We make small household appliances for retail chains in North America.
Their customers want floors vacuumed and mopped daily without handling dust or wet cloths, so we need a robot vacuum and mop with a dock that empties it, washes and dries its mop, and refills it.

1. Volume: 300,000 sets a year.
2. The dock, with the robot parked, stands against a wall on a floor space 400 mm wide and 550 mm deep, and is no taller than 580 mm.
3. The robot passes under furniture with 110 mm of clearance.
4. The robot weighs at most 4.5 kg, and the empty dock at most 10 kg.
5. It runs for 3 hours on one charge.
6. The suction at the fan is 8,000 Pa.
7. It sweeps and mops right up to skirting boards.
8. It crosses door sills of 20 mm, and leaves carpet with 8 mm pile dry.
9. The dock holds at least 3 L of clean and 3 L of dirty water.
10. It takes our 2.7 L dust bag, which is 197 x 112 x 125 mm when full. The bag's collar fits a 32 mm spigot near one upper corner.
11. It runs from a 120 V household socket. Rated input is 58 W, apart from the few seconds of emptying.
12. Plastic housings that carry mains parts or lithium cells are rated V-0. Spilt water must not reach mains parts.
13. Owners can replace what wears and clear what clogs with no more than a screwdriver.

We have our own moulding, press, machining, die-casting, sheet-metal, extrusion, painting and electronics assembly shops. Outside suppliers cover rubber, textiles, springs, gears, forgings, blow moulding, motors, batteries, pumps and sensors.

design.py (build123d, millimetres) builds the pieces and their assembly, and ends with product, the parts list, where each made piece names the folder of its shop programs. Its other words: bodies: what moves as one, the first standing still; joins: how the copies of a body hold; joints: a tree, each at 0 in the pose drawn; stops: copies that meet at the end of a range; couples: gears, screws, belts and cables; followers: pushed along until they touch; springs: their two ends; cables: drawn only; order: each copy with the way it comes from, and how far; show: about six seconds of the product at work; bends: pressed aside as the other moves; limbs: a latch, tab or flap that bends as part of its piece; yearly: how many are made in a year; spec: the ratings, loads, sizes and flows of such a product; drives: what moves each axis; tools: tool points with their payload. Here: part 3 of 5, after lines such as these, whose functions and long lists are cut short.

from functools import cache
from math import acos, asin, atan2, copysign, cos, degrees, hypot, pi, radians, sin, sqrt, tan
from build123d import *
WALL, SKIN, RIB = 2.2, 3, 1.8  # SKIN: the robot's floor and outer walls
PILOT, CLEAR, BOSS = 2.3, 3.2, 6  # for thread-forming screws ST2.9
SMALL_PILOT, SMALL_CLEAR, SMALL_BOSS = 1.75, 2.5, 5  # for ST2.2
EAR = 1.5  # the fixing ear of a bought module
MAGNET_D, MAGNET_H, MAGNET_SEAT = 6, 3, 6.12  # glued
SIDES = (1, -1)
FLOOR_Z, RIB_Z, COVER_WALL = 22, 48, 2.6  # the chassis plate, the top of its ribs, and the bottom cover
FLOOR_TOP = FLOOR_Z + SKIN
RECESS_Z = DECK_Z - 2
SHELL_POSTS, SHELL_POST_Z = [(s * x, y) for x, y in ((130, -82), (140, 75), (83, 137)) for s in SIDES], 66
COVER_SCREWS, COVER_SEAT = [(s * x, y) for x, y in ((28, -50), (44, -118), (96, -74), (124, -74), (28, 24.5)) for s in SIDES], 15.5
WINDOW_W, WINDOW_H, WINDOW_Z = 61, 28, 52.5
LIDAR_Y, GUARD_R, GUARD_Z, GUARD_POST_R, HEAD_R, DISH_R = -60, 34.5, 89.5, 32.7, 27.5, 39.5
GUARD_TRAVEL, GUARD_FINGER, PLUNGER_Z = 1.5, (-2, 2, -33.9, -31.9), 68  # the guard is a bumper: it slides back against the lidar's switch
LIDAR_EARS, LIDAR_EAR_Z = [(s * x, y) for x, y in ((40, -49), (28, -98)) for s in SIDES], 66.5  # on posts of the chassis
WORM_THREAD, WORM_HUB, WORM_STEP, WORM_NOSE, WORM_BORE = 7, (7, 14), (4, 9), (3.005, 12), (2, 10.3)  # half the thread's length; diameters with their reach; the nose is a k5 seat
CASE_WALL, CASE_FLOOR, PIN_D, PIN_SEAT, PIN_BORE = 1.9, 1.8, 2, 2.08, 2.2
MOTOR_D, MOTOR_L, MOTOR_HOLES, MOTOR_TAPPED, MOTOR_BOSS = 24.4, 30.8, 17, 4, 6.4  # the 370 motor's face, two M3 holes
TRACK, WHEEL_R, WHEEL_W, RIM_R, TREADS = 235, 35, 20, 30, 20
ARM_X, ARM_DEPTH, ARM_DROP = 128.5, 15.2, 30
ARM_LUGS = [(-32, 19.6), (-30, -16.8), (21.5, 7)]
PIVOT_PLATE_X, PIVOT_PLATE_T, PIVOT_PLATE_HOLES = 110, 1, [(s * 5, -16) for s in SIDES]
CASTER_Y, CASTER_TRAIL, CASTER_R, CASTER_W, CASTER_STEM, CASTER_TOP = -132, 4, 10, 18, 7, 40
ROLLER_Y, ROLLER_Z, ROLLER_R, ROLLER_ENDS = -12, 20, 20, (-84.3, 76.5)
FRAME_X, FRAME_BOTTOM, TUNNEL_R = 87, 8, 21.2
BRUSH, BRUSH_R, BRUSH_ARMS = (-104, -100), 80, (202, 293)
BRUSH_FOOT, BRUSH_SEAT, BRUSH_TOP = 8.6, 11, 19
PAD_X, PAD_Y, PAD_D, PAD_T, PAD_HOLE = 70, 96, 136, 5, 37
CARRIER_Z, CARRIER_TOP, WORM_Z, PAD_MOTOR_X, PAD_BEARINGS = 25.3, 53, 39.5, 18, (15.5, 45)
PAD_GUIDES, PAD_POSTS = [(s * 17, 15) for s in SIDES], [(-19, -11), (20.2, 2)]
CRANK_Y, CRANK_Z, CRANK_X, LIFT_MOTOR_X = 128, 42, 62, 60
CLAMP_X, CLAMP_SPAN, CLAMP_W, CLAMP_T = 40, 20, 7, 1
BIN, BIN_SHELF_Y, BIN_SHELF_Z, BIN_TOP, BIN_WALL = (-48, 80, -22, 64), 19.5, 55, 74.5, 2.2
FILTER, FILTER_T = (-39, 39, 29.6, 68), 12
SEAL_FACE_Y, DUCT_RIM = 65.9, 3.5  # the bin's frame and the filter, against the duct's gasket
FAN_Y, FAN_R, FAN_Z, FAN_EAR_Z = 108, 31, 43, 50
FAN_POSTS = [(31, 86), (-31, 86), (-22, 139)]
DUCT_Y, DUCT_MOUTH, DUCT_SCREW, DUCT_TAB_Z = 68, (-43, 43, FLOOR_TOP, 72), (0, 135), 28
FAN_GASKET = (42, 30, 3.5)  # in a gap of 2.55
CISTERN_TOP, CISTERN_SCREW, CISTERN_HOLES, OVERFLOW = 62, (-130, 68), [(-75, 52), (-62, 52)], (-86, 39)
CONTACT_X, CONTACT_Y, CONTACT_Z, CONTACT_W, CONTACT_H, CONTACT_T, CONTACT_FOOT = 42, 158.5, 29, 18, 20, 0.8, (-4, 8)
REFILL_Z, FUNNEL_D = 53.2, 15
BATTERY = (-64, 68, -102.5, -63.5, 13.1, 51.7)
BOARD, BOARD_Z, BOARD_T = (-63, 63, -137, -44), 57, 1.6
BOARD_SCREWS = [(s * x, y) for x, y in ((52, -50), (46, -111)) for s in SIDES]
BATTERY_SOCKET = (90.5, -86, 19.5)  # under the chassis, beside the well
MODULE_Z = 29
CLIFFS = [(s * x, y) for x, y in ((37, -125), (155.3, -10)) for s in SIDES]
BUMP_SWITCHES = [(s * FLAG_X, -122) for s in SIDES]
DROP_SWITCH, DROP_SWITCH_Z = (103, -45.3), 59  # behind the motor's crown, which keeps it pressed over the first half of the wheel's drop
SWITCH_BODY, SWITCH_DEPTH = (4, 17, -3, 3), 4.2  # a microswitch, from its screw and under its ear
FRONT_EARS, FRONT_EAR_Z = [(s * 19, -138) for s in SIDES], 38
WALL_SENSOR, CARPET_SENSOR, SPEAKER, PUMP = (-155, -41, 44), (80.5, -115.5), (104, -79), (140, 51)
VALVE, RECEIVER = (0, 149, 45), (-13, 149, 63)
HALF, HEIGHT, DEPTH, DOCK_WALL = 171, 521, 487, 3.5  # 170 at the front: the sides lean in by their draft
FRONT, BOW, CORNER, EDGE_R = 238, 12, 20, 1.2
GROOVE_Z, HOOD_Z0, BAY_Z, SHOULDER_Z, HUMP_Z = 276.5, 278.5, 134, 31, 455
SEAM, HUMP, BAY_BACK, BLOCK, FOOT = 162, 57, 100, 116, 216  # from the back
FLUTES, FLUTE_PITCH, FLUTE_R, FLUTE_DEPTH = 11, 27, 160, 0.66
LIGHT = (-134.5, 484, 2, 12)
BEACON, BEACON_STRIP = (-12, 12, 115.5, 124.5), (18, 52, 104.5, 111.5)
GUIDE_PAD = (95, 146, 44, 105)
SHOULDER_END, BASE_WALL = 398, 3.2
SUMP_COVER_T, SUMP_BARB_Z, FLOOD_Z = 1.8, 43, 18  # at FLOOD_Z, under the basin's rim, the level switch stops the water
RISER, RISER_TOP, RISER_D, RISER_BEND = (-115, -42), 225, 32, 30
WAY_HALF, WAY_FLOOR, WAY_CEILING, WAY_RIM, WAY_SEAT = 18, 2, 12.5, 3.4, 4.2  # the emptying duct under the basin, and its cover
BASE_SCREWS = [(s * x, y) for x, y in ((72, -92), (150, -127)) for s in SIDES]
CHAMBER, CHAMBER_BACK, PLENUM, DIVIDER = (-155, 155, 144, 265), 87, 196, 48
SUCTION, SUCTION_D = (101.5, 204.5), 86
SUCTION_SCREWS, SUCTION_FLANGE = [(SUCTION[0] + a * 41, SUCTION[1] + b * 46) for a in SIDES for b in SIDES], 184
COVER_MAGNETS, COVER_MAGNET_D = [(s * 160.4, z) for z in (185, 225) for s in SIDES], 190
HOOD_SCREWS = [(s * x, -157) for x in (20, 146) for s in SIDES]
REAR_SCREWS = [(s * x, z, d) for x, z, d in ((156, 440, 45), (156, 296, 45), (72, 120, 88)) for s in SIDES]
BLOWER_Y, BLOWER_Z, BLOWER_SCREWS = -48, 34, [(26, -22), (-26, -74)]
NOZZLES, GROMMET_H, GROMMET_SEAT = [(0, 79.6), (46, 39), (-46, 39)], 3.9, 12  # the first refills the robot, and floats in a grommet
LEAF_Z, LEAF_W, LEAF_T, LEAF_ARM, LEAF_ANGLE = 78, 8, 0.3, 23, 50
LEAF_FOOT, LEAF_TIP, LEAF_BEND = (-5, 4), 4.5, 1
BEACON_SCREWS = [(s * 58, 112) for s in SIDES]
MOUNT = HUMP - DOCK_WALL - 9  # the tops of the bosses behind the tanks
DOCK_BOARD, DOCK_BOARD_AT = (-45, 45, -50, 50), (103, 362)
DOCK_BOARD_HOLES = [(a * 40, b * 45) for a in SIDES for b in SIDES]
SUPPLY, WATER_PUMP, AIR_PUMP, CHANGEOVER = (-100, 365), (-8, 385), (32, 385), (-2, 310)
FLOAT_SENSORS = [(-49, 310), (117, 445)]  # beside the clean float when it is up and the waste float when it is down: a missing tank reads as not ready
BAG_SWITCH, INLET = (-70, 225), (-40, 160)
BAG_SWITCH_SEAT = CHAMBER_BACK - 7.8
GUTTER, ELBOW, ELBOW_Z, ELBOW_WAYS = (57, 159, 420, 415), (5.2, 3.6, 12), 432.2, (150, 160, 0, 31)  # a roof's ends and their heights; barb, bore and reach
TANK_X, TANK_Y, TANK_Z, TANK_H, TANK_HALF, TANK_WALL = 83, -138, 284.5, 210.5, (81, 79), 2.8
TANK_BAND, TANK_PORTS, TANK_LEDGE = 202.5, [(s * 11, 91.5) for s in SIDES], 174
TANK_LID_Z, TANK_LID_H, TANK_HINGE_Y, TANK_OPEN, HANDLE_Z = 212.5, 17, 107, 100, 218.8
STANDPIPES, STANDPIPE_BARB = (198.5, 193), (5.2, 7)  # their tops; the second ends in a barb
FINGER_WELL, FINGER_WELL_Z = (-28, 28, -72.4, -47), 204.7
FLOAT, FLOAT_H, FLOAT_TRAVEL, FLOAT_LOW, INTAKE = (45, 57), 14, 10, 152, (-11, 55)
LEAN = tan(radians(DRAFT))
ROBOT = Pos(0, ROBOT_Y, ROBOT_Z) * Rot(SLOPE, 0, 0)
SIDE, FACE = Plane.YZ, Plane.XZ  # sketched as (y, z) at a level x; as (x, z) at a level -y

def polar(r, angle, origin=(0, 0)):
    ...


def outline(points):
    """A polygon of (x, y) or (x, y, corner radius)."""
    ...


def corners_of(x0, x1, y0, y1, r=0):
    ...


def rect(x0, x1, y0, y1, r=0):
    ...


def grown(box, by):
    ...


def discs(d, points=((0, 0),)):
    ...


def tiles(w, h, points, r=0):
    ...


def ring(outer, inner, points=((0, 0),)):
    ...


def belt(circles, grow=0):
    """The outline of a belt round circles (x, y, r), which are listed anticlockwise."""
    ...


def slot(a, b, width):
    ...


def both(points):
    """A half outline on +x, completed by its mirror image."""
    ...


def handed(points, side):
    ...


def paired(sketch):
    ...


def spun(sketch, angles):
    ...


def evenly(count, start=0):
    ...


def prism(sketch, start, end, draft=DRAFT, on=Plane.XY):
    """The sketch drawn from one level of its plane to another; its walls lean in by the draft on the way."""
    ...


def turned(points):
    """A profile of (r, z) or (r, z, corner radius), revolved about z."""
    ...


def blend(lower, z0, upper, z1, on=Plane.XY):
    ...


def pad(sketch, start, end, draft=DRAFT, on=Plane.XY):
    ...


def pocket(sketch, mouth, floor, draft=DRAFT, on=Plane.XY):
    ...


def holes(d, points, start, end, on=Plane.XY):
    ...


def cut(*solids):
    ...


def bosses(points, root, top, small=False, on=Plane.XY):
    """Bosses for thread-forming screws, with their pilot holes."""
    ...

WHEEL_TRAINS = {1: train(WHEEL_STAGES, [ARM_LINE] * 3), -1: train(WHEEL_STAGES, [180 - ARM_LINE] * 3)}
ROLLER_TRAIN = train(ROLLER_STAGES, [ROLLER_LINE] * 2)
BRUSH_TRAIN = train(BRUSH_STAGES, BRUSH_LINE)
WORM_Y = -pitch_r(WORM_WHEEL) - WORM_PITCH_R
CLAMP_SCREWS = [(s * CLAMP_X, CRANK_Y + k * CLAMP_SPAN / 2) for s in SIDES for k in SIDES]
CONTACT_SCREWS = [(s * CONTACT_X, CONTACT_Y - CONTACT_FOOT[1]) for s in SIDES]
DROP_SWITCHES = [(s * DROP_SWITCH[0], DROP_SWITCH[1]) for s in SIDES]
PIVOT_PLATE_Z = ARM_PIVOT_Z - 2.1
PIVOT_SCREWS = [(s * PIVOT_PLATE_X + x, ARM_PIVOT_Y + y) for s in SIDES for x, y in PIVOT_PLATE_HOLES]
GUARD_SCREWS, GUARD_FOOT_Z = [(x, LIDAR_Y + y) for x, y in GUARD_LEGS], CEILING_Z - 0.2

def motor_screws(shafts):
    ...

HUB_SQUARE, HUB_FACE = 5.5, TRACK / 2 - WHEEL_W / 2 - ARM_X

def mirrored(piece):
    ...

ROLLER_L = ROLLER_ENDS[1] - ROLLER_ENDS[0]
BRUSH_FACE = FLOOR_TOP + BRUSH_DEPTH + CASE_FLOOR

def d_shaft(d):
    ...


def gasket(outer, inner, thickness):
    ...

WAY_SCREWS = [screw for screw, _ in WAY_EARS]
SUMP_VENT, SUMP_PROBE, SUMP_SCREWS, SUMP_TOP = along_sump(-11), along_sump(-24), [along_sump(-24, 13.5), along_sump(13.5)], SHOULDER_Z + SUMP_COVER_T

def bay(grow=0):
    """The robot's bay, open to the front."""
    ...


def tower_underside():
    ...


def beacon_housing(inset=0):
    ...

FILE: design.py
SEATS = [(s * TANK_X + x, TANK_Y + y) for s in SIDES for x, y in TANK_PORTS]
PUMP_SCREWS = [(x - s * 15, z - s * 12) for x, z in (WATER_PUMP, AIR_PUMP) for s in SIDES]
DOCK_BOARD_SCREWS = [(DOCK_BOARD_AT[0] + x, DOCK_BOARD_AT[1] + z) for x, z in DOCK_BOARD_HOLES]
SUPPLY_SCREWS = [(SUPPLY[0], SUPPLY[1] + s * 46) for s in SIDES]
VALVE_SCREWS = [(CHANGEOVER[0] + s * 21, CHANGEOVER[1]) for s in SIDES]
LEAF_SCREWS = [(s * CONTACT_X, LEAF_Z + 5) for s in SIDES]


def tower_top_holes():
    return prism(discs(9, SEATS), 480, HUMP_Z - 4, 0) + prism(discs(PILOT, HOOD_SCREWS), 480, HOOD_Z0 - 8, 0) + prism(discs(8.5, [(-159, -140)]), 480, 270, 0)


def tower_foot_holes():
    return prism(discs(PILOT, BASE_SCREWS), -30, SHOULDER_Z + 8, 0)

@cache
def make_tower():
    w, (x0, x1, z0, z1) = DOCK_WALL, CHAMBER
    hump, inside, wall = HALF - w - 0.3, HUMP - w, BAY_BACK - w

    def room(left, right, inset, left_r, right_r):
        return outline([(left, z0 + inset, left_r), (right, z0 + inset, right_r), (right, z1 - inset, right_r), (left, z1 - inset, left_r)])

    with BuildPart() as part:
        pad(rect(-HALF, HALF, -10, GROOVE_Z + 0.8), 0, SEAM, on=FACE)
        pad(rect(-hump, hump, 260, HUMP_Z + 0.2, 3), 0, HUMP, on=FACE)
        cut(bay())
        cut((prism(rect(w - HALF, HALF - w, -30, GROOVE_Z + 0.8 - w), 0, SEAM - w, on=FACE) + prism(rect(w - hump, hump - w, 250, HUMP_Z + 0.2 - w, 1), 0, inside, on=FACE)) - bay(w))
        # the block that carries contacts and nozzles, the beacon's housing, and two guide pads on the bay's walls
        pad(rect(-56, 56, 20, 93, 6), BAY_BACK, BLOCK, 3, FACE)
        pad(beacon_housing(), BAY_BACK, BAY_BACK + 9, 2, FACE)
        pocket(rect(-53, 53, 10, 90, 3), wall, BLOCK - w, 3, FACE)
        pocket(beacon_housing(2.5), wall, BAY_BACK + 6.5, 2, FACE)
        add((prism(paired(rect(*GUIDE_PAD, 9)), BAY_BACK, 155, on=FACE) & bay(1)) - bay(-7))
        cut((prism(paired(rect(*grown(GUIDE_PAD, -3), 6)), wall, 155, on=FACE) & bay(w + 1)) - bay(w - 7))
        cut(tower_underside())
        pocket(rect(-200, 200, -200, 50), 0, -40, 0)
        for s in SIDES:
            foot = outline([(-SEAM + 1, 0), (-SEAM + 1, SHOULDER_Z + 14), (-SEAM, SHOULDER_Z + 14), (-SEAM, SHOULDER_Z, 12), (-FOOT, SHOULDER_Z), (-FOOT, 0)])
            add(prism(foot, s * 160, s * 180, 0, SIDE) & prism(tiles(3.2, 200, [(s * (HALF - 1.6 - SEAM * LEAN), 0)]), SEAM, FOOT, on=FACE))
        # the bag's chamber and the fan's room
        pad(rect(*CHAMBER, 8), SEAM, FOOT, on=FACE)
        pad(room(x0 + 0.5, DIVIDER + 3, 0.5, 7.5, 4), SEAM - w, CHAMBER_BACK - w, on=FACE)
        pocket(rect(*grown(CHAMBER, -2.7), 5.3), FOOT, PLENUM, on=FACE)
        pocket(room(x0 + 3.1, DIVIDER, 3.1, 4.9, 1.5), PLENUM, CHAMBER_BACK, on=FACE)
        pocket(room(DIVIDER + 3, x1 - 3, 3, 1, 5), SEAM - w, PLENUM - w, on=FACE)
        pad(discs(5.8, [(DIVIDER + 3.2, SUCTION[1])]), PLENUM, FOOT, on=FACE)
        grille = [rect(x - 1.25, x + 1.25, *sorted((s * 1.2, s * sqrt(30 ** 2 - x ** 2))), 1) for x in (4.8 * k for k in range(-5, 6)) for s in SIDES]  # too fine for a finger or a probe
        pocket(Sketch([bar.face() for bar in grille]).moved(Pos(*SUCTION)), PLENUM, PLENUM - w, on=FACE)
        pad(ring(SUCTION_D + 10, SUCTION_D + 6, [SUCTION]), PLENUM - w, SUCTION_FLANGE, on=FACE)
        bosses(SUCTION_SCREWS, PLENUM - w, SUCTION_FLANGE, on=FACE)
        spigot = [(RISER[0], RISER_TOP)]
        pad(discs(RISER_D + 0.1, spigot), CHAMBER_BACK - w, CHAMBER_BACK - w - 11, on=FACE)
        pad(discs(RISER_D + 0.1, spigot), CHAMBER_BACK, CHAMBER_BACK + 12, on=FACE)
        pocket(discs(RISER_D - 3.8, spigot), CHAMBER_BACK + 12, CHAMBER_BACK - w - 11, on=FACE)
        pad(discs(8.5, COVER_MAGNETS), SEAM, COVER_MAGNET_D, on=FACE)
        holes(MAGNET_SEAT, COVER_MAGNETS, COVER_MAGNET_D, COVER_MAGNET_D - MAGNET_H, FACE)
        pocket(discs(4.6, COVER_MAGNETS), COVER_MAGNET_D - MAGNET_H, SEAM, on=FACE)
        # rails for the tanks, seats for the hood's screws and the base's
        pad(tiles(3.2, 10, [(s * TANK_X + k * 45, TANK_Z - 5) for s in SIDES for k in SIDES]), HUMP, 143, on=FACE)
        pad(tiles(5.6, 5, [(x, HOOD_Z0 - 2.5 - (HUMP + y) * LEAN) for x, y in HOOD_SCREWS]), HUMP, SEAM, on=FACE)
        pad(tiles(5.4, 6, [(x, HOOD_Z0 - 6) for x, _ in HOOD_SCREWS]), SEAM - w, 154, 1, FACE)
        for x, y in BASE_SCREWS:
            add(prism(tiles(5.4, 9.5, [(x, SHOULDER_Z + 4.75)]), -y + 12, -y - 3, 0, FACE) - bay(0.5))
        # gutters under the tanks' seats roof the board and all but 9 of the supply's width, and shed drips down the side walls
        near, far, high, low = GUTTER
        pad(paired(outline([(near, high), (far, low), (far, low + 2.6), (near + 2.6, high + 2.5), (near + 2.6, high + 5), (near, high + 5)])), inside, 9.4, on=FACE)
        # bosses behind the walls
        bosses([*DOCK_BOARD_SCREWS, *PUMP_SCREWS, *SUPPLY_SCREWS, *VALVE_SCREWS], inside, MOUNT, on=FACE)
        bosses([p[:2] for p in REAR_SCREWS[:4]], inside, REAR_SCREWS[0][2], on=FACE)
        bosses([p[:2] for p in REAR_SCREWS[4:]], wall, REAR_SCREWS[4][2], on=FACE)
        bosses(FLOAT_SENSORS, inside, inside - 4.6, True, FACE)
        bosses(BEACON_SCREWS, wall, wall - 7, True, FACE)
        bosses([BAG_SWITCH], CHAMBER_BACK - w, BAG_SWITCH_SEAT, True, FACE)
        pad(discs(SMALL_BOSS, LEAF_SCREWS), BLOCK - w, BLOCK - 8, on=FACE)
        holes(SMALL_PILOT, LEAF_SCREWS, BLOCK, BLOCK - 8, FACE)
        # openings in the bay's back
        pocket(rect(*BEACON, 1) + paired(rect(*BEACON_STRIP, 0.8)), BAY_BACK + 10, wall, 0, FACE)
        pocket(discs(GROMMET_SEAT, NOZZLES[:1]) + discs(5, NOZZLES[1:]) + tiles(7, 15, [(x, 46) for x in range(-27, 28, 9)], 1) + discs(5, [(x * 0.75, z) for x, z in LEAF_SCREWS]), BLOCK, BLOCK - w, 0, FACE)
        holes(4.5, [(BAG_SWITCH[0] + 10, BAG_SWITCH[1])], CHAMBER_BACK, CHAMBER_BACK - w, FACE)
        cut(tower_top_holes(), tower_foot_holes())
    return part.part


def front_plan(inset=0, back=0):
    """The plan of the bowed front with its round corners."""
    x, y = HALF - inset, inset - FRONT
    with BuildSketch() as sketch:
        with BuildLine():
            Polyline((-x + (FRONT - BOW) * LEAN, y + BOW), (-x + back * LEAN, -back), (x - back * LEAN, -back), (x - (FRONT - BOW) * LEAN, y + BOW))
            ThreePointArc((x - (FRONT - BOW) * LEAN, y + BOW), (0, y), (-x + (FRONT - BOW) * LEAN, y + BOW))
        make_face()
        fillet(sketch.vertices().group_by(Axis.Y)[0], CORNER - inset)
    return sketch.sketch


BOW_R = (HALF - (FRONT - BOW) * LEAN) ** 2 / (2 * BOW) + BOW / 2


def bow_y(x, inset=0):
    return BOW_R - FRONT + inset - sqrt(BOW_R ** 2 - x ** 2)


def hood_scoop():
    """Behind the front wall the hood's sides fall to the height of the tower's hump."""
    return prism(outline([(-225, HEIGHT + 30), (-225, HEIGHT + 0.02), (-190, HEIGHT + 0.02, 22), (-130, HUMP_Z + 0.6, 40), (30, HUMP_Z - 0.8), (30, HEIGHT + 30)]), -200, 200, 0, SIDE)


LAMP_SCREW = (LIGHT[0] + 11, LIGHT[1])
LIGHT_SEAT = -bow_y(LIGHT[0]) - FLUTE_DEPTH - DOCK_WALL - 0.25
LAMP_SEAT = 222


@cache
def make_hood():
    w = DOCK_WALL
    with BuildPart() as part:
        pad(front_plan(), HOOD_Z0, HEIGHT, 0)
        fillet(part.edges().group_by(Axis.Z)[-1], 2.2)
        fillet(part.edges().group_by(Axis.Z)[0], EDGE_R)
        for k in range(FLUTES):
            x = (k - FLUTES // 2) * FLUTE_PITCH
            pocket(discs(2 * FLUTE_R, [polar(BOW_R + FLUTE_R - FLUTE_DEPTH, degrees(asin(x / BOW_R)) - 90, (0, BOW_R - FRONT))]), HOOD_Z0, HEIGHT, 0)
        pocket(front_plan(w + 0.2, -5), HOOD_Z0, HEIGHT, 0)
        cut(hood_scoop())
        # a flange along the top, and a shelf that is screwed to the tower and carries the tanks
        inner = prism(front_plan(w - 0.5), 0, HEIGHT, 0)
        add(prism(rect(-HALF, HALF, HEIGHT - 2.8, HEIGHT - 0.05), FRONT, 222.5, on=FACE) & inner)
        add(prism(rect(-HALF, HALF, HOOD_Z0 - 0.74, HOOD_Z0 + 3.1), FRONT, 148, on=FACE) & inner)
        add(prism(tiles(2.6, 5, [(s * TANK_X + k * 45, TANK_Z - 2.35) for s in SIDES for k in SIDES]), FRONT, 190, on=FACE) & inner)
        pocket(Sketch([slot((x, y), (x, -140), CLEAR).face() for x, y in HOOD_SCREWS]), HOOD_Z0 - 1, HOOD_Z0 + 4, 0)
        bosses([LAMP_SCREW], -bow_y(LAMP_SCREW[0], 2), LAMP_SEAT, True, FACE)
        pocket(tiles(*LIGHT[2:], [LIGHT], 0.6), FRONT, 220, 0, FACE)
    return part.part


@cache
def make_light_guide():
    with BuildPart() as part:
        pad(tiles(LIGHT[2] + 4, LIGHT[3] + 4, [LIGHT], 1), LIGHT_SEAT - 1.35, LIGHT_SEAT, 0, FACE)
        pad(tiles(LIGHT[2] - 0.08, LIGHT[3] - 0.08, [LIGHT], 0.56), LIGHT_SEAT, -bow_y(LIGHT[0]) - FLUTE_DEPTH, 0, FACE)
    return part.part


BAG_GASKET = corners_of(*grown(CHAMBER, -0.6), 7.5), corners_of(*grown(CHAMBER, -5), 4), 3


@cache
def make_bag_cover():
    w, seat = DOCK_WALL, FOOT + BAG_GASKET[2] - 0.9
    with BuildPart() as part:
        pad(front_plan(0, SEAM + 0.8), BAY_Z, GROOVE_Z, 0)
        fillet(part.edges().filter_by(Plane.XY).filter_by_position(Axis.Y, -FRONT - 1, -SEAM - 1), EDGE_R)
        pocket(front_plan(w, SEAM - 5), BAY_Z, GROOVE_Z, 0)
        inner = prism(front_plan(w - 0.5), BAY_Z, GROOVE_Z, 0)
        add(prism(rect(-HALF, HALF, BAY_Z - 0.05, BAY_Z + 3.1) + rect(-HALF, HALF, GROOVE_Z - 3.1, GROOVE_Z + 0.05), FRONT, SEAM + 0.8, on=FACE) & inner)
        add(prism(rect(*grown(CHAMBER, 0), 8) - rect(*grown(CHAMBER, -2.6), 5.4), FRONT, seat, on=FACE) & inner)
        guides = tiles(2.4, 10, [(s * 100, z) for s in SIDES for z in (CHAMBER[2] - 4.55, CHAMBER[3] + 4.55)]) + tiles(16, 2.4, [(s * (CHAMBER[1] + 7.55), z) for s in SIDES for z in (165, 245)])
        add(prism(guides, FRONT, SEAM + 12, on=FACE) & inner)  # ribs that slide on the bag's chamber
        add(prism(discs(8.8, COVER_MAGNETS), FRONT, COVER_MAGNET_D + 0.1, on=FACE) & inner)
        holes(MAGNET_SEAT, COVER_MAGNETS, COVER_MAGNET_D + 0.1, COVER_MAGNET_D + 0.1 + MAGNET_H, FACE)
        pocket(discs(5.2, COVER_MAGNETS), COVER_MAGNET_D + 0.1 + MAGNET_H, 220, on=FACE)
    return part.part


@cache
def make_bag_gasket():
    return gasket(*BAG_GASKET)


INLET_SCREWS = [(INLET[0] + s * 20, INLET[1]) for s in SIDES]


@cache
def make_rear_cover():
    low, high, skin, back = HALF - DOCK_WALL - 0.3, HALF - 2 * DOCK_WALL - 0.6, 0.4, 3.9
    with BuildPart() as part:
        pad(outline(both([(low, 0.5), (low, GROOVE_Z + 0.4 - DOCK_WALL), (high, GROOVE_Z + 0.4 - DOCK_WALL), (high, HUMP_Z - DOCK_WALL - 0.2, 1)])), skin, back, 0, FACE)
        pad(tiles(300, 1.6, [(0, z) for z in (75, 280, 425)]) + tiles(1.6, 350, [(s * 149, 250) for s in SIDES]), back, back + 5, on=FACE)
        for x, z, depth in REAR_SCREWS:
            pad(discs(12.4, [(x, z)]), back, depth, on=FACE)
            pocket(discs(8, [(x, z)]), skin, depth - 2.4, on=FACE)
        holes(CLEAR, REAR_SCREWS, skin, BAY_BACK, FACE)
        pad(rect(-47, 47, 228, 263, 8), back, 26, 2, FACE)  # the handhold
        pocket(rect(-44.4, 44.4, 230.6, 260.4, 5.4), skin, 23.4, 2, FACE)
        pad(discs(SMALL_BOSS, INLET_SCREWS), back, 8, on=FACE)
        holes(SMALL_PILOT, INLET_SCREWS, 8, 1.4, FACE)
        x, z = INLET
        pad(rect(x - 27, x + 27, z + 5, z + 15, 4) - rect(x - 24.8, x + 24.8, z, z + 12.8, 1.8), back, 28, on=FACE)  # a roof keeps drips off the inlet
        vents = [(x, 168 + 7 * k) for x in (80, 122) for k in range(11)] + [(x, 42 + 7 * k) for x in (-21, 21) for k in range(4)] + [(x, 335 + 7 * k) for x in (-121, -79) for k in range(9)]
        pocket(tiles(36, 2.5, vents, 1) + tiles(27.6, 20, [INLET], 2), skin, back, 0, FACE)
    return part.part


@cache
def make_fan_ring():
    with BuildPart() as part:
        add(turned([(32, 0), (SUCTION_D / 2 + 3, 0), (SUCTION_D / 2 + 3, 14), (SUCTION_D / 2 - 0.9, 14), (SUCTION_D / 2 - 0.9, 3), (32, 3)]))
    return part.part


@cache
def make_fan_cover():
    """Along z, from its flange to the motor's tail."""
    r, step, end = SUCTION_D / 2 + 3, SUCTION_FLANGE - (PLENUM - DOCK_WALL - 56), 104
    with BuildPart() as part:
        pad(rect(-49, 49, -52, 52, 8), 0, 2.4, 0)
        pad(discs(2 * r + 5.6), 2.4, step + 2.4)
        pad(discs(74), step + 2.4, end, 1)
        pocket(discs(2 * r + 0.85), 0, step)
        pocket(discs(69.4), step, end - 2.4, 1)
        holes(CLEAR, [(x - SUCTION[0], z - SUCTION[1]) for x, z in SUCTION_SCREWS], 0, 2.4)
        holes(8, [(0, 0), *(polar(12, a) for a in evenly(6)), *(polar(24, a) for a in evenly(12))], end - 2.4, end)
    return part.part


def riser_pipe(d):
    y, end, elbow = RISER[1], -CHAMBER_BACK + DOCK_WALL + 1, RISER_TOP - RISER_BEND
    path = Wire([Edge.make_line((0, y, SHOULDER_Z + 1), (0, y, elbow)), Edge.make_tangent_arc((0, y, elbow), (0, 0, 1), (0, y - RISER_BEND, RISER_TOP)), Edge.make_line((0, y - RISER_BEND, RISER_TOP), (0, end, RISER_TOP))])
    return Solid.sweep(Face(Wire.make_circle(d / 2, Plane((0, y, SHOULDER_Z + 1)))), path)


@cache
def make_left_riser_half():
    with BuildPart() as part:
        add(riser_pipe(RISER_D + 4))
        cut(riser_pipe(RISER_D + 0.02))
        split(bisect_by=Plane.YZ)
    return part.part


@cache
def make_right_riser_half():
    return mirrored(make_left_riser_half())


BLOWER_OUTLET = (-16, 16, BLOWER_Z + 1.5, BLOWER_Z + 22.5)


@cache
def make_drying_duct():
    socket, mouth = -BLOWER_Y + 31, BLOCK - DOCK_WALL
    wide = (-32, 32, BLOWER_OUTLET[2] - 0.4, BLOWER_OUTLET[3] + 0.4)
    with BuildPart() as part:
        add(blend(rect(*grown(BLOWER_OUTLET, 1.7), 3), socket + 6, rect(*grown(wide, 1.7), 3), mouth, FACE))
        pad(rect(*grown(BLOWER_OUTLET, 1.7), 3), socket + 6, socket, on=FACE)
        cut(blend(rect(*BLOWER_OUTLET, 1.3), socket + 6, rect(*wide, 1.3), mouth, FACE))
        pocket(rect(*BLOWER_OUTLET, 1.3), socket + 6, socket, on=FACE)
    return part.part


@cache
def make_nozzle():
    """Put into the bay's back from the front; its tail takes the hose."""
    with BuildPart() as part:
        add(turned([(1.05, 15), (1.9, 15), (2.2, 1.6), (4, 1.6), (4, 0), (2.45, 0), (2.45, -3), (2.3, -3), (2.15, -11), (1.3, -11)]))
    return part.part


@cache
def make_nozzle_grommet():
    """Lets the refill nozzle's tip swing 2 each way as the robot's funnel takes it."""
    r = GROMMET_SEAT / 2 + 0.1
    with BuildPart() as part:
        add(turned([(2.3, GROMMET_H), (4.2, GROMMET_H), (r, 1.6), (r + 1.4, 1.4), (r + 1.4, 0), (r, 0), (r, -3.6), (r + 0.6, -3.6), (r + 0.6, -4.2), (r - 0.5, -6), (4.5, -6), (4.5, 1.2), (2.3, 1.2)]))
    return part.part


@cache
def make_dock_contact():
    """A leaf: its foot lies on z = 0 with the screw at the origin, and its arm rises toward -y."""
    t, r, heel = LEAF_T, LEAF_BEND, (LEAF_FOOT[0], 0)
    knee = polar(LEAF_ARM, 180 - LEAF_ANGLE, heel)
    tip = polar(LEAF_TIP, 270 - LEAF_ANGLE, knee)
    upper = [(*polar(t / cos(radians(LEAF_ANGLE / 2)), 90 - LEAF_ANGLE / 2, heel), r), (*polar(t * sqrt(2), 135 - LEAF_ANGLE, knee), r + t), polar(t, 180 - LEAF_ANGLE, tip)]
    with BuildPart() as part:
        pad(outline([(LEAF_FOOT[1], 0), (LEAF_FOOT[1], t), *upper, tip, (*knee, r), (*heel, r + t)]), -LEAF_W / 2, LEAF_W / 2, 0, SIDE)
        holes(SMALL_CLEAR, [(0, 0)], 0, t)
    return part.part


@cache
def make_beacon_lens():
    wall = BAY_BACK - DOCK_WALL
    with BuildPart() as part:
        pad(rect(-54, 54, 102, 127, 2), wall, wall - 1.6, 0, FACE)
        pad(paired(rect(*grown(BEACON_STRIP, -0.05), 0.75)), wall, BAY_BACK, 0.6, FACE)
        pocket(paired(rect(*grown(BEACON_STRIP, -1.5), 0.6)), wall - 1.6, BAY_BACK - 1.6, 1, FACE)
        pad(rect(*grown(BEACON, -0.05), 0.95), wall, BAY_BACK + 9, on=FACE)
        pocket(rect(*grown(BEACON, -1.5), 0.6), wall - 1.6, BAY_BACK + 7.4, on=FACE)
    return part.part


@cache
def make_port_seat():
    """A barbed grommet in the hump's top: the tank's spigot seals in it, and its tail grips the barb of an elbow."""
    with BuildPart() as part:
        add(turned([(3.3, 3), (6.5, 3), (6.5, 0), (4.62, 0), (4.62, -3.6), (5.2, -3.6), (5.2, -4.2), (4.4, -9), (4, -19), (2.3, -19), (2.4, -9.5), (3.2, -8)]))
    return part.part


@cache
def make_dock_board():
    with BuildPart() as part:
        pad(rect(*DOCK_BOARD, 3), 0, BOARD_T, 0)
        holes(CLEAR, DOCK_BOARD_HOLES, 0, BOARD_T)
    return part.part


# ======================================================================== dock: tanks; the origin is under the middle of the floor
def tank_corners(grow=0):
    (a, b), g = TANK_HALF, grow
    return both([(a + g, -b - g, 18 + g), (a + g, b + g, 14 + g), (27 + g, b + g, 6 - g), (24 + g, 102 + g, 7 + g)])


def rim_corners(grow=0):
    """Rim and lid overhang the tank at the back."""
    (a, b), g = TANK_HALF, grow
    return both([(a + g, -b - g, 18 + g), (a + g, 102 + g, 28 + g)])


def tank_rim(grow=0):
    return outline(rim_corners(grow))


def tank_form(inset=0):
    (a, b), i = TANK_HALF, inset
    body = prism(outline(both([(a - i, -b + i, 18 - i), (a - i, b - i, 14 - i)])), TANK_BAND + 1.5, i, 0.6)
    return body + prism(outline(tank_corners(-i - 0.01)), TANK_BAND + 1.5, TANK_LEDGE + i, 0.7)


def float_post(centre=(0, 0), width=6.4):
    """Oval, so that the float's magnet stays toward its sensor."""
    return slot((centre[0] - 1, centre[1]), (centre[0] + 1, centre[1]), width)


def tank_pin_hole(d):
    return prism(discs(d, [(TANK_HINGE_Y, TANK_LID_Z)]), -18, 100, 0, SIDE)


KNUCKLE, LATCH_W, LATCH_TIP, NIB_Z, NIB_TOP, NIB, LATCH_BEND = 6, 24, 188, 193, 209, 2.9, 6


def lid_back(height):
    """Where a point of the lid's back wall lies when it is open, as (y, z)."""
    return polar(4 + height * tan(radians(1)) - 0.02, 180 - TANK_OPEN, polar(height, 90 - TANK_OPEN, (TANK_HINGE_Y, TANK_LID_Z)))


@cache
def make_tank():
    parting, y = TANK_BAND + 1.5, TANK_HINGE_Y
    with BuildPart() as part:
        add(tank_form())
        pad(tank_rim(1), parting, TANK_H)
        pad(tank_rim(1), parting, TANK_BAND, 0)
        cut(tank_form(TANK_WALL))
        pocket(tank_rim(0.1 - TANK_WALL), TANK_H, parting)
        # four ribs, of which two are the hinge's knuckles, bear the open lid near its top edge; two nibs for the latch
        stop = [(102, parting), (lid_back(16)[0], parting), lid_back(16), lid_back(12)]
        knuckle = outline([*stop, (y + 2.4, TANK_LID_Z + 2.5), (y, TANK_LID_Z + 3.4, 2), (y - 3.4, TANK_LID_Z + 2, 2), (y - 3.4, TANK_H), (102, TANK_H)])
        rib = outline([*stop, (y + 5, TANK_H - 0.2), (102, TANK_H - 0.2)])
        for profile, near, far in ((knuckle, KNUCKLE - 4, KNUCKLE), (rib, 14, 17)):
            add(prism(profile, -20, 20, 0, SIDE) & prism(paired(rect(near, far, 100, stop[1][0])), parting, TANK_H + 10))
        for s in SIDES:
            pad(rect(*sorted((s * 3, s * 5.6)), -TANK_HALF[1] - NIB, 1 - TANK_HALF[1]), parting, NIB_Z)
            pad(outline([(-TANK_HALF[1], parting), (-TANK_HALF[1] - NIB, parting), (-TANK_HALF[1], NIB_TOP)]), s * 3, s * 5.6, 0, SIDE)
        # two standpipes in the ledge, the float's post and the intake filter's ring
        pad(discs(7, TANK_PORTS), TANK_LEDGE, TANK_LEDGE - 10)
        for port, top, barb, bore in zip(TANK_PORTS, STANDPIPES, (0, STANDPIPE_BARB[1]), (4.2, 3.4)):
            pad(discs(7.4, [port]), TANK_LEDGE + TANK_WALL, top - barb)
            pad(discs(STANDPIPE_BARB[0] + 0.3, [port]), TANK_LEDGE + TANK_WALL, top)
            pocket(discs(bore, [port]), top, TANK_LEDGE - 10)
        pad(float_post(FLOAT), TANK_WALL, TANK_WALL + FLOAT_H + FLOAT_TRAVEL)
        pocket(discs(PILOT + 0.1, [FLOAT]), TANK_WALL + FLOAT_H + FLOAT_TRAVEL, TANK_WALL)
        pad(ring(20.4, 16.4, [INTAKE]), TANK_WALL, TANK_WALL + 3, 0)
        cut(tank_pin_hole(3.2))
    return part.part


HANDLE_PIN, HANDLE_PIN_L, HANDLE_LEG = 67.8, 14, (71.1, 76.5)  # where each pin begins, and its length


def lid_side_holes():
    return {s: prism(discs(2.96, [(0, HANDLE_Z)]), s * 120, s * HANDLE_PIN, 0, SIDE) for s in SIDES}


def latch_window():
    return prism(rect(-6.3, 6.3, NIB_Z - 0.1, NIB_TOP), 120, TANK_HALF[1] + 1.3, 0, FACE)


@cache
def make_tank_lid():
    z, top, front = TANK_LID_Z, TANK_LID_Z + TANK_LID_H, -TANK_HALF[1] - 1.3
    island = (-69, 69, -67, 86)
    with BuildPart() as part:
        pad(tank_rim(1), z, top, 1)
        pocket(tank_rim(1 - WALL - 0.2), top, z + WALL, 1)
        pad(rect(*island, 10), z + WALL, top, 1)
        pocket(rect(*grown(island, -WALL), 10 - WALL), z, top - WALL, 1)
        # a well for the fingers behind and under the handle, and a cheek on each side of its legs, so that each pin is held at both ends
        add(prism(rect(*grown(FINGER_WELL, WALL), 8), top - 1, FINGER_WELL_Z - WALL, 1) - prism(rect(-40, 40, -90, island[2] + 0.5), z + WALL, top, 0))
        pocket(rect(*FINGER_WELL, 8 - WALL), top, FINGER_WELL_Z, 1)
        pad(paired(rect(island[1] - 1, HANDLE_LEG[0] - 0.4, -3.5, 3.5) + rect(HANDLE_LEG[1] + 0.4, TANK_HALF[0] - 1, -3.5, 3.5)), z + WALL, HANDLE_Z + 3.7)
        for s in SIDES:
            pad(belt([(TANK_HINGE_Y, z, 3.5), (103, z + 3.5, 1.5)]), s * (KNUCKLE + 0.3), s * 12, 0, SIDE)
        latch = outline([(front - 0.2, LATCH_TIP + 2.5), (front - 1.1, LATCH_TIP), (front - 1.66, LATCH_TIP), (front - 1.9, z), (front - 1.9, z + WALL), (front + 1, z + WALL), (front + 1, z), (front, z)])
        add(prism(latch, -LATCH_W / 2, LATCH_W / 2, 0, SIDE) & (prism(tiles(LATCH_W, 20, [(0, front)]), z, LATCH_TIP) + prism(tiles(LATCH_W, 20, [(0, front)]), z, top)))
        # the waste float's post
        pad(discs(10, [FLOAT]), top - WALL, FLOAT_LOW + FLOAT_H + FLOAT_TRAVEL)
        pocket(discs(6.4, [FLOAT]), top, FLOAT_LOW + FLOAT_H + FLOAT_TRAVEL + 1.6)
        pad(float_post(FLOAT), FLOAT_LOW + FLOAT_H + FLOAT_TRAVEL, FLOAT_LOW)
        pocket(discs(PILOT + 0.1, [FLOAT]), FLOAT_LOW, FLOAT_LOW + FLOAT_H + FLOAT_TRAVEL - 0.5)
        cut(tank_pin_hole(2.96), latch_window(), *lid_side_holes().values())
    return part.part


LID_SEAL = rim_corners(0.6), rim_corners(-4), 3  # closed-cell foam in a gap of 2


@cache
def make_lid_seal():
    return gasket(*LID_SEAL)


def handle_holes():
    return {s: prism(discs(3.2), s * 120, s * HANDLE_PIN, 0, SIDE) for s in SIDES}


@cache
def make_tank_handle():
    """Lies forward of its pins, which are on the x axis."""
    a, b, half = HANDLE_LEG[1], TANK_HALF[1] - 4, HANDLE_Z - TANK_LID_Z - WALL
    bail = (rect(-a, a, -b, 40, 15) - rect(*grown((-a, a, -b, 60), HANDLE_LEG[0] - a), 9.6)) & rect(-100, 100, -100, 0)
    with BuildPart() as part:
        pad(bail, 0, half, 1.5)
        pad(bail, 0, -half, 1.5)
        for s in SIDES:
            pad(discs(2 * half - 0.1), s * (HANDLE_LEG[0] + 0.15), s * (a - 0.15), 0, SIDE)
        cut(*handle_holes().values())
    return part.part


FLOAT_MAGNET, FLOAT_MAGNET_Z = (0, 11), FLOAT_H - MAGNET_H - 1


@cache
def make_float():
    """A bell that traps its own air; its magnet is potted under 1 mm of epoxy."""
    with BuildPart() as part:
        pad(discs(32), 0, FLOAT_H, 1)
        pocket(discs(29.6) - float_post(width=9.4), 0, FLOAT_H - 1.2, 1)
        pad(discs(8.4, [FLOAT_MAGNET]), FLOAT_H - 1.2, FLOAT_MAGNET_Z - 1.2)
        holes(MAGNET_SEAT, [FLOAT_MAGNET], FLOAT_H, FLOAT_MAGNET_Z)
        pocket(float_post(width=7.1), 0, FLOAT_H)
    return part.part


# ======================================================================== bought parts
@cache
def make_screw(d, length, head, height, tapping=True):
    """A pan-head screw with a cross recess."""
    point = [(0.1 * d, -length), (d / 2, 0.8 * d - length)] if tapping else [(d / 2 - 0.35, -length), (d / 2, 0.35 - length)]
    with BuildPart() as part:
        add(turned([(0, -length), *point, (d / 2, 0), (head / 2, 0), (head / 2, 0.55 * height), (0.33 * head, height), (0, height)]))
        pocket(rect(-0.27 * head, 0.27 * head, -0.3, 0.3) + rect(-0.3, 0.3, -0.27 * head, 0.27 * head), height, 0.4 * height, 0)
    return part.part


@cache
def make_sleeve(outer, bore, length):
    """A washer, or a ring of a ball bearing."""
    with BuildPart() as part:
        pad(ring(outer, bore), 0, length, 0)
    return part.part


@cache
def make_pin(d, length):
    """A dowel pin or a disc magnet."""
    c = min(0.1 * d, length / 15)
    with BuildPart() as part:
        add(turned([(0, 0), (d / 2 - c, 0), (d / 2, c), (d / 2, length - c), (d / 2 - c, length), (0, length)]))
    return part.part


@cache
def make_knurled_pin(length, start, end):
    """3 thick; its knurl stands 0.1 proud, and is drawn as it lies sunk in the plastic"""
    with BuildPart() as part:
        add(make_pin(3, length))
        pad(discs(3.04), start, end, 0)
    return part.part


@cache
def make_motor(length=MOTOR_L, tail=(10, 2)):
    """A brushed can motor: face on z = 0, holes on the y axis; the tail holds its terminals or its Hall encoder."""
    with BuildPart() as part:
        add(turned([(1.05, 1.7), (MOTOR_BOSS / 2, 1.7), (MOTOR_BOSS / 2, 0), (MOTOR_D / 2, 0, 0.8), (MOTOR_D / 2, -length), (tail[0] / 2, -length), (tail[0] / 2, -length - tail[1]), (0, -length - tail[1]), (0, 1 - length), (1.05, 1 - length)]))
        holes(3, [(0, s * MOTOR_HOLES / 2) for s in SIDES], 0, -MOTOR_TAPPED)
    return part.part


@cache
def make_motor_shaft(length=MOTOR_L, out=5.9):
    with BuildPart() as part:
        pad(discs(PIN_D), 1.1 - length, out, 0)
    return part.part


@cache
def make_worm_shaft():
    """Its end is knurled for the worm."""
    end = PAD_MOTOR_X - WORM_HUB[1] + 10
    with BuildPart() as part:
        add(make_motor_shaft(out=end - 9))
        pad(discs(WORM_BORE[0] + 0.02), end - 9, end, 0)
    return part.part


@cache
def make_lift_motor():
    with BuildPart() as part:
        pad(rect(-6, 6, -5, 5), 0, -9, 0)
        pad(discs(12) & rect(-6, 6, -5, 5), -9, -24, 0)
        pad(discs(4), 0, 0.7, 0)
        holes(3.1, [(0, 0)], 0.7, -8)
    return part.part


@cache
def make_lift_shaft():
    with BuildPart() as part:
        pad(discs(3), -7.9, 1.9, 0)
        pad(d_shaft(3), 1.9, 6, 0)
    return part.part


@cache
def make_lidar_base():
    ears = [(x, y - LIDAR_Y) for x, y in LIDAR_EARS]
    with BuildPart() as part:
        pad(discs(58), 64.2, 72, 0)
        pad(discs(22, [(-37, -12)]), 64.2, 74, 0)  # the belt motor
        pad(Sketch([slot(p, (p[0] * 0.55, p[1] * 0.55), 7).face() for p in ears]), LIDAR_EAR_Z, LIDAR_EAR_Z + EAR, 0)
        pad(discs(50), 72, RECESS_Z, 0)
        holes(25.1, [(0, 0)], RECESS_Z, 66)
        holes(3.1, [(0, PLUNGER_Z)], 30, 22, FACE)  # for the plunger of the bump switch, whose spring returns the guard
        holes(CLEAR, ears, 60, 72)
    return part.part


@cache
def make_lidar_head():
    with BuildPart() as part:
        add(turned([(0, 66.05), (12.5, 66.05), (12.5, RECESS_Z + 0.5), (HEAD_R, RECESS_Z + 0.5), (HEAD_R, GUARD_Z + 2, 1.5), (0, GUARD_Z + 2)]))
        pocket(paired(tiles(11, 8, [(13, 84.5)], 3.5)), 40, 18, 0, FACE)  # laser and receiver
    return part.part


@cache
def make_fan_housing():
    top, ears = FAN_Z + 30, [(x, y - FAN_Y) for x, y in FAN_POSTS]
    with BuildPart() as part:
        pad(discs(2 * FAN_R) + rect(11, FAN_R, 0, 34), FAN_Z, top - 8, 0)
        pad(discs(38), top - 8, top, 0)
        pad(Sketch([slot(p, (p[0] * 0.7, p[1] * 0.7), 8).face() for p in ears]), FAN_EAR_Z, FAN_EAR_Z + 2.4, 0)
        pocket(discs(2 * FAN_R - 3) + rect(12.5, FAN_R - 1.5, 0, 35), FAN_Z + 2.2, top - 9.5, 0)
        holes(FAN_GASKET[1] - 2, [(0, 0)], FAN_Z, FAN_Z + 2.2)
        holes(4.1, [(0, 0)], top - 10, top - 1)
        holes(CLEAR, ears, FAN_Z, top)
    return part.part


@cache
def make_fan_impeller():
    with BuildPart() as part:
        pad(discs(48), FAN_Z + 16, FAN_Z + 17.5, 0)
        pad(spun(slot((9, 0), polar(23, 40), 1), evenly(9)), FAN_Z + 16, FAN_Z + 4, 0)
        pad(discs(4), FAN_Z + 17.5, FAN_Z + 28.95, 0)
    return part.part


@cache
def make_battery():
    x0, x1, y0, y1, z0, z1 = BATTERY
    with BuildPart() as part:
        pad(rect(y0, y1, z0, z1, 8), x0, x1, 0, SIDE)
    return part.part


def module(body, z0, z1, ears=((0, 0),), hole=SMALL_CLEAR, thick=EAR):
    """A bought unit in a case, with ears that lie on z = 0."""
    middle = body.center()
    pad(body, z0, z1, 0)
    for ear in ears:
        pad(slot(ear, (middle.X, middle.Y), hole + 3.2), 0, thick, 0)
    holes(hole, ears, 0, thick)


@cache
def make_cliff_sensor():
    with BuildPart() as part:
        module(rect(-4.4, 4.4, -22, -4, 1.5), FLOOR_TOP - MODULE_Z + 0.1, 6)
        pad(discs(5, [(0, -9.5), (0, -16.5)]), FLOOR_TOP - MODULE_Z + 0.1, FLOOR_Z - MODULE_Z, 0)
    return part.part


@cache
def make_bumper_switch():
    with BuildPart() as part:
        module(rect(-5.5, 5.5, -15, -4), FLOOR_TOP - MODULE_Z + 0.1, 4)
        pocket(rect(-3, 3, -16, -8), -10, 10, 0)
    return part.part


@cache
def make_microswitch():
    """Its plunger stands 1.2 further out when free, and is drawn pressed"""
    with BuildPart() as part:
        module(rect(*SWITCH_BODY), -SWITCH_DEPTH, 3)
        pad(discs(3, [(10, 0)]), -SWITCH_DEPTH, -9.8, 0)
    return part.part


@cache
def make_front_sensor():
    ears = [(x, 0) for x, _ in FRONT_EARS]
    with BuildPart() as part:
        pad(rect(-27, 27, -13, -4, 1.5), 0, 28, 0)
        pad(tiles(6, 9, [(x, -1.5) for x, _ in ears], 1), 0, EAR, 0)
        holes(SMALL_CLEAR, ears, 0, EAR)
        pocket(discs(8, [(x, WINDOW_Z - FRONT_EAR_Z) for x in (-19, 0, 19)]), 13, 11.5, 0, FACE)
    return part.part

@cache
def make_wall_sensor():
    with BuildPart() as part:
        module(rect(-4, 4, 4, 26, 1), -2, 14)
    return part.part


@cache
def make_carpet_sensor():
    with BuildPart() as part:
        module(discs(12.6, [(0, -12)]), 14.5 - MODULE_Z, 4)
    return part.part


@cache
def make_speaker():
    with BuildPart() as part:
        module(discs(28, [(0, -18)]), FLOOR_TOP - MODULE_Z + 0.1, 2)
        pad(discs(15, [(0, -18)]), 2, 7, 0)
    return part.part


@cache
def make_mop_pump():
    with BuildPart() as part:
        module(rect(-22, -5, -9, 9, 3), FLOOR_TOP - MODULE_Z + 0.1, 15)
        pad(discs(15.5, [(0, 5)]), -22, -47, 0, SIDE)
        pad(discs(3.5, [(-13, -4), (-9, 4), (-17, 4)]), 15, 21, 0)  # one inlet, and an outlet for each of its two tubes
    return part.part


@cache
def make_refill_valve():
    z = REFILL_Z - VALVE[2]
    with BuildPart() as part:
        module(rect(-8.5, 8.5, 4, 17, 1), 0, 16.5)
        holes(4.3, [(0, z)], -17, -6, FACE)
        pocket(discs(FUNNEL_D, [(0, z)]), -17, -11.6, 45, FACE)  # a funnel leads the dock's nozzle in
        pad(discs(3.5, [(8, z)]), -8.5, -14.5, 0, SIDE)
    return part.part


@cache
def make_dock_receiver():
    with BuildPart() as part:
        module(rect(4, 22, 5, 15, 1), 0, 8)
    return part.part


@cache
def make_battery_socket():
    with BuildPart() as part:
        module(rect(-15.5, -4.5, -4, 16, 1), BATTERY_SOCKET[2] - FLOOR_Z + 0.1, 4.9)
    return part.part


@cache
def make_level_switch():
    """Its prism looks down."""
    with BuildPart() as part:
        module(discs(9, [(0, -13.5)]), FLOOD_Z + 3.5 - SUMP_TOP, 3.7, hole=CLEAR)
        pad(discs(8, [(0, -13.5)]), FLOOD_Z + 3.5 - SUMP_TOP, FLOOD_Z - SUMP_TOP, 45)
    return part.part


@cache
def make_elbow(barb, bore, reach):
    """One barb points down, and one along x."""
    half = barb / 2 + 0.75
    with BuildPart() as part:
        pad(rect(-half, half, -half, half, 1), -half, half, 0)
        pad(discs(barb), 0, -reach, 0)
        pad(discs(barb), 0, reach, 0, SIDE)
        holes(bore, [(0, 0)], bore / 2 + 0.1, -reach)
        holes(bore - 0.1, [(0, 0)], 0, reach, SIDE)
    return part.part


@cache
def make_small_module():
    """A small board with one part and its plug: a magnetic switch or a lamp."""
    with BuildPart() as part:
        pad(rect(-15, 3.5, -5, 5, 1), 0, 1, 0)
        pad(rect(-12.5, -9.5, -2, 2), 0, -1, 0)
        pad(rect(-9, -4, -3.5, 3.5), 1, 3, 0)
        holes(SMALL_CLEAR, [(0, 0)], 0, 1)
    return part.part


@cache
def make_beacon_module():
    with BuildPart() as part:
        pad(rect(-62, 62, -12, 16, 2), 0, EAR, 0)
        pad(discs(5, [(0, 8), *((x, -4) for x in (-42, -28, 28, 42))]), 0, -4.5, 0)
        pad(rect(10, 22, 6, 11), EAR, 7, 0)
        holes(SMALL_CLEAR, [(x, 0) for x, _ in BEACON_SCREWS], 0, EAR)
    return part.part


@cache
def make_power_supply():
    with BuildPart() as part:
        module(rect(-52, 52, -40, 40, 4), 0, 32, [(0, 46), (0, -46)], CLEAR, 2)
    return part.part


@cache
def make_dock_pump():
    """A 370 motor on a pump head, its two barbs pointing down."""
    with BuildPart() as part:
        pad(rect(-11, 11, -26, -3, 3), 0, 27, 0)
        pad(slot((15, -12), (8, -12), 6.4) + slot((-15, 12), (-8, -6), 6.4), 0, 2, 0)
        pad(discs(MOTOR_D - 2.4, [(0, 14)]), 3, -28, 0, FACE)
        pad(discs(ELBOW[0], [(s * 6, 14) for s in SIDES]), 26, 35, 0, FACE)
        holes(CLEAR, [(15, -12), (-15, 12)], 0, 2)
    return part.part


@cache
def make_changeover_valve():
    with BuildPart() as part:
        module(rect(-16, 16, -10, 10, 2), 0, 22, [(21, 0), (-21, 0)], CLEAR, 2)
        pad(discs(4.5, [(s * 9, 14) for s in SIDES]), 10, 19, 0, FACE)
        pad(discs(ELBOW[0], [(0, 14)]), -10, -19, 0, FACE)
    return part.part


@cache
def make_suction_fan():
    with BuildPart() as part:
        add(turned([(17, 0), (SUCTION_D / 2, 0, 1), (SUCTION_D / 2, 50, 1), (31, 50), (31, 100, 6), (0, 100), (0, 12), (17, 12)]))
    return part.part


@cache
def make_blower():
    ears = [(x, y - BLOWER_Y) for x, y in BLOWER_SCREWS]
    with BuildPart() as part:
        module(discs(60), 0, 24, ears, CLEAR, 2.4)
        pad(rect(*grown(BLOWER_OUTLET, -0.03), 1.3).moved(Pos(0, -BLOWER_Z)), 20, 37, 0, FACE)
        holes(38, [(0, 0)], 24, 8)
        pocket(rect(*grown(BLOWER_OUTLET, -1.2), 0.5).moved(Pos(0, -BLOWER_Z)), 37, 10, 0, FACE)
    return part.part


@cache
def make_mains_inlet():
    """IEC 60320 C18."""
    with BuildPart() as part:
        module(rect(-13.6, 13.6, -9.8, 9.8, 2), -7, 16, [(x - INLET[0], 0) for x, _ in INLET_SCREWS])
        pocket(outline(both([(12.1, -8.1, 2), (12.1, 3), (7, 8.1)])), -7, 10, 0)
        pad(tiles(2, 4, [(s * 7, -2) for s in SIDES]), 10, -2, 0)
    return part.part


@cache
def make_dust_bag():
    """Nonwoven, on a stiff collar whose rubber ring grips the spigot."""
    x0, x1, z0, z1 = CHAMBER[0] + 4.6, DIVIDER - 1.5, CHAMBER[2] + 4.4, CHAMBER[3] - 4.4
    with BuildPart() as part:
        pad(rect(x0, x1, z0, z1, 8), CHAMBER_BACK + 3.5, FOOT - 1, 0, FACE)
        pocket(rect(x0 + 1, x1 - 1, z0 + 1, z1 - 1, 7), CHAMBER_BACK + 4.5, FOOT - 2, 0, FACE)
        pad(rect(RISER[0] - 28, BAG_SWITCH[0] + 18, RISER_TOP - 45, RISER_TOP + 28, 6), CHAMBER_BACK + 2, CHAMBER_BACK + 4, 0, FACE)
        holes(RISER_D - 0.8, [(RISER[0], RISER_TOP)], CHAMBER_BACK, CHAMBER_BACK + 6, FACE)
    return part.part


@cache
def make_filter():
    """A pleated pack in a soft frame."""
    back = BIN[3] - 0.1
    with BuildPart() as part:
        pad(rect(*FILTER, 3), -back, -SEAL_FACE_Y, 15, FACE)
        pad(rect(*grown(FILTER, -1.98), 2), -back, FILTER_T - back, 0, FACE)
        pocket(tiles(1.4, FILTER[3] - FILTER[2] - 8, [(x, (FILTER[2] + FILTER[3]) / 2) for x in range(-33, 34, 3)]), -SEAL_FACE_Y, FILTER_T - back - 1, 0, FACE)
    return part.part


@cache
def make_membrane_cap():
    with BuildPart() as part:
        add(turned([(3.4, -13), (5, -13), (5, 1, 0.5), (0, 1), (0, 0.5), (3.3, 0.5)]))
    return part.part


@cache
def make_intake_filter():
    with BuildPart() as part:
        add(turned([(0, 0), (8, 0), (8, 18, 2), (STANDPIPE_BARB[0] / 2, 18), (STANDPIPE_BARB[0] / 2, 26), (0, 26)]))
    return part.part


# ======================================================================== places
UP, DOWN, AHEAD, BACK, ACROSS = (0, 0, 1), (0, 0, -1), (0, -1, 0), (0, 1, 0), (1, 0, 0)
DOCK, FLIP = Location(), Rot(180, 0, 0)
NAMES = {1: "left", -1: "right"}


def frame(origin, z, x):
    return Location(Plane(origin, x_dir=x, z_dir=z))


def from_back(x, z, depth):
    return frame((x, -depth, z), BACK, (-1, 0, 0))


def from_front(x, z, depth):
    return frame((x, -depth, z), AHEAD, ACROSS)


def at(base, points, z, turn=DOCK):
    return [base * Pos(p[0], p[1], z) * turn for p in points]


def on_shaft(box, shaft, z):
    return box * Pos(shaft[0], shaft[1], z) * Rot(0, 0, shaft[2])


def motor_on(box, shafts):
    a, b = motor_screws(shafts)
    return box * Pos(shafts[-1][0], shafts[-1][1]) * Rot(0, 0, degrees(atan2(a[1] - b[1], a[0] - b[0])) - 90)


ARMS = {s: ROBOT * frame((s * ARM_X, 0, WHEEL_R), (s, 0, 0), (0, s, 0)) for s in SIDES}
ROLLER_BOX = ROBOT * frame((-FRAME_X, ROLLER_Y, ROLLER_Z), (-1, 0, 0), AHEAD)
ROLLER = ROBOT * frame((ROLLER_ENDS[0], ROLLER_Y, ROLLER_Z), ACROSS, BACK)
BRUSH_BOX = ROBOT * frame((*BRUSH, BRUSH_FACE), DOWN, ACROSS)
BRUSH_HUB = ROBOT * Pos(*BRUSH)
CASTER = ROBOT * Pos(0, CASTER_Y)
CASTER_AXLE = CASTER * frame((0, CASTER_TRAIL, CASTER_R), ACROSS, BACK)
CARRIERS = {s: ROBOT * Pos(s * PAD_X, PAD_Y) for s in SIDES}
WORMS = {s: CARRIERS[s] * frame((0, WORM_Y, WORM_Z), (s, 0, 0), BACK) for s in SIDES}
PAD_MOTORS = {s: WORMS[s] * Pos(0, 0, PAD_MOTOR_X) * FLIP for s in SIDES}
LIFTS = {s: ROBOT * frame((s * LIFT_MOTOR_X, CRANK_Y, CRANK_Z), (s, 0, 0), (0, s, 0)) for s in SIDES}
LIDAR, FAN = ROBOT * Pos(0, LIDAR_Y), ROBOT * Pos(0, FAN_Y)
TANKS = {s: Pos(s * TANK_X, TANK_Y, TANK_Z) for s in SIDES}  # waste on +x, clean on -x
FLOATS = [TANKS[1] * Pos(*FLOAT, FLOAT_LOW), TANKS[-1] * Pos(*FLOAT, TANK_WALL)]
WASHER_T, SMALL_WASHER_T = 0.8, 0.5
ELBOWS = [Pos(*p, ELBOW_Z) * Rot(0, 0, a) * FLIP for p, a in zip(SEATS, ELBOW_WAYS)]
WASHERS = [CASTER * Pos(0, 0, CASTER_TOP), FLOATS[0] * FLIP, FLOATS[1] * Pos(0, 0, FLOAT_H + FLOAT_TRAVEL)]
GEARBOXES = [*((ARMS[s], WHEEL_TRAINS[s]) for s in SIDES), (ROLLER_BOX, ROLLER_TRAIN), (BRUSH_BOX, BRUSH_TRAIN)]
BEARINGS = [*(ARMS[s] * Pos(0, 0, -5) for s in SIDES), ROLLER * Pos(0, 0, ROLLER_L - 5), *(CARRIERS[s] * Pos(0, 0, PAD_BEARINGS[1]) for s in SIDES)]
SHELF_TOP = HOOD_Z0 + 3.1 - (FRONT + HOOD_SCREWS[0][1]) * LEAN

# Screws and magnets by what they hold
FIXINGS = {
    "Screw": {
        "shell": at(ROBOT, SHELL_POSTS, SHELL_POST_Z - WALL, FLIP),
        "bottom": at(ROBOT, COVER_SCREWS, COVER_SEAT - 1.8, FLIP),
        "board": at(ROBOT, BOARD_SCREWS, BOARD_Z + BOARD_T),
        "water tank": at(ROBOT, [CISTERN_SCREW], CISTERN_TOP + 1.6),
        "fan": at(ROBOT, FAN_POSTS, FAN_EAR_Z + 2.4),
        "lidar": at(ROBOT, LIDAR_EARS, LIDAR_EAR_Z + EAR),
        **{f"{NAMES[s]} hub": [ARMS[s] * Pos(0, 0, HUB_FACE + 2.5) * FLIP] for s in SIDES},
        "brush": [BRUSH_HUB * Pos(0, 0, BRUSH_SEAT) * FLIP],
        **{key: [place * Pos(0, 0, WASHER_T)] for key, place in zip(("caster", "waste float", "clean float"), WASHERS)},
        "base": at(DOCK, BASE_SCREWS, SHOULDER_Z - BASE_WALL, FLIP),
        "blower": at(DOCK, BLOWER_SCREWS, BLOWER_Z + 2.4),
        "sump": [Pos(*p, SUMP_TOP + ear) for p, ear in zip(SUMP_SCREWS, (EAR, 0))],
        "hood": at(DOCK, HOOD_SCREWS, SHELF_TOP),
        "fan cover": [from_back(*p, SUCTION_FLANGE - 2.4) for p in SUCTION_SCREWS],
        "dock board": [from_back(*p, MOUNT - BOARD_T) for p in DOCK_BOARD_SCREWS],
        "dock units": [from_back(*p, MOUNT - 2) for p in (*PUMP_SCREWS, *SUPPLY_SCREWS, *VALVE_SCREWS)],
        "rear cover": [from_back(x, z, depth - 2.4) for x, z, depth in REAR_SCREWS],
    },
    "Small screw": {
        **{f"{NAMES[s]} arm": at(ARMS[s], handed(ARM_LUGS, s), ARM_DEPTH + CASE_FLOOR) for s in SIDES},
        **{f"{NAMES[s]} pad cover": at(CARRIERS[s], handed(PAD_POSTS, s), CARRIER_TOP) for s in SIDES},
        "modules": [*at(ROBOT, [*CLIFFS, *BUMP_SWITCHES, CARPET_SENSOR, SPEAKER, PUMP], MODULE_Z + EAR), *at(ROBOT, FRONT_EARS, FRONT_EAR_Z + EAR),
                    *at(ROBOT, DROP_SWITCHES, DROP_SWITCH_Z + EAR), *(ROBOT * Pos(x, y, z + EAR) for x, y, z in (WALL_SENSOR, VALVE))],
        "receiver": [ROBOT * Pos(*RECEIVER) * Pos(0, 0, EAR)],
        "plates": at(ROBOT, CONTACT_SCREWS, CONTACT_Z + CONTACT_T),
        "clamps": at(ROBOT, CLAMP_SCREWS, CRANK_Z + 5 + CLAMP_T),
        "duct": at(ROBOT, [DUCT_SCREW], DUCT_TAB_Z + 1 + EAR),
        "guard": at(ROBOT, GUARD_SCREWS, GUARD_FOOT_Z - SMALL_WASHER_T, FLIP),
        "pivot plates": at(ROBOT, PIVOT_SCREWS, PIVOT_PLATE_Z - PIVOT_PLATE_T, FLIP),
        "battery socket": at(ROBOT, [BATTERY_SOCKET], BATTERY_SOCKET[2] - EAR, FLIP),
        "duct cover": at(DOCK, WAY_SCREWS, WAY_SEAT - 1.8, FLIP),
        "dock modules": [*(from_back(*p, HUMP - DOCK_WALL - 5.6) for p in FLOAT_SENSORS), *(from_back(*p, BAY_BACK - DOCK_WALL - 7 - EAR) for p in BEACON_SCREWS), from_back(*BAG_SWITCH, BAG_SWITCH_SEAT - EAR)],
        "contacts": [from_front(*p, BLOCK + LEAF_T) for p in LEAF_SCREWS],
        "lamp": [from_back(*LAMP_SCREW, LAMP_SEAT - 1)],
        "inlet": [from_front(*p, 8 + EAR) for p in INLET_SCREWS],
    },
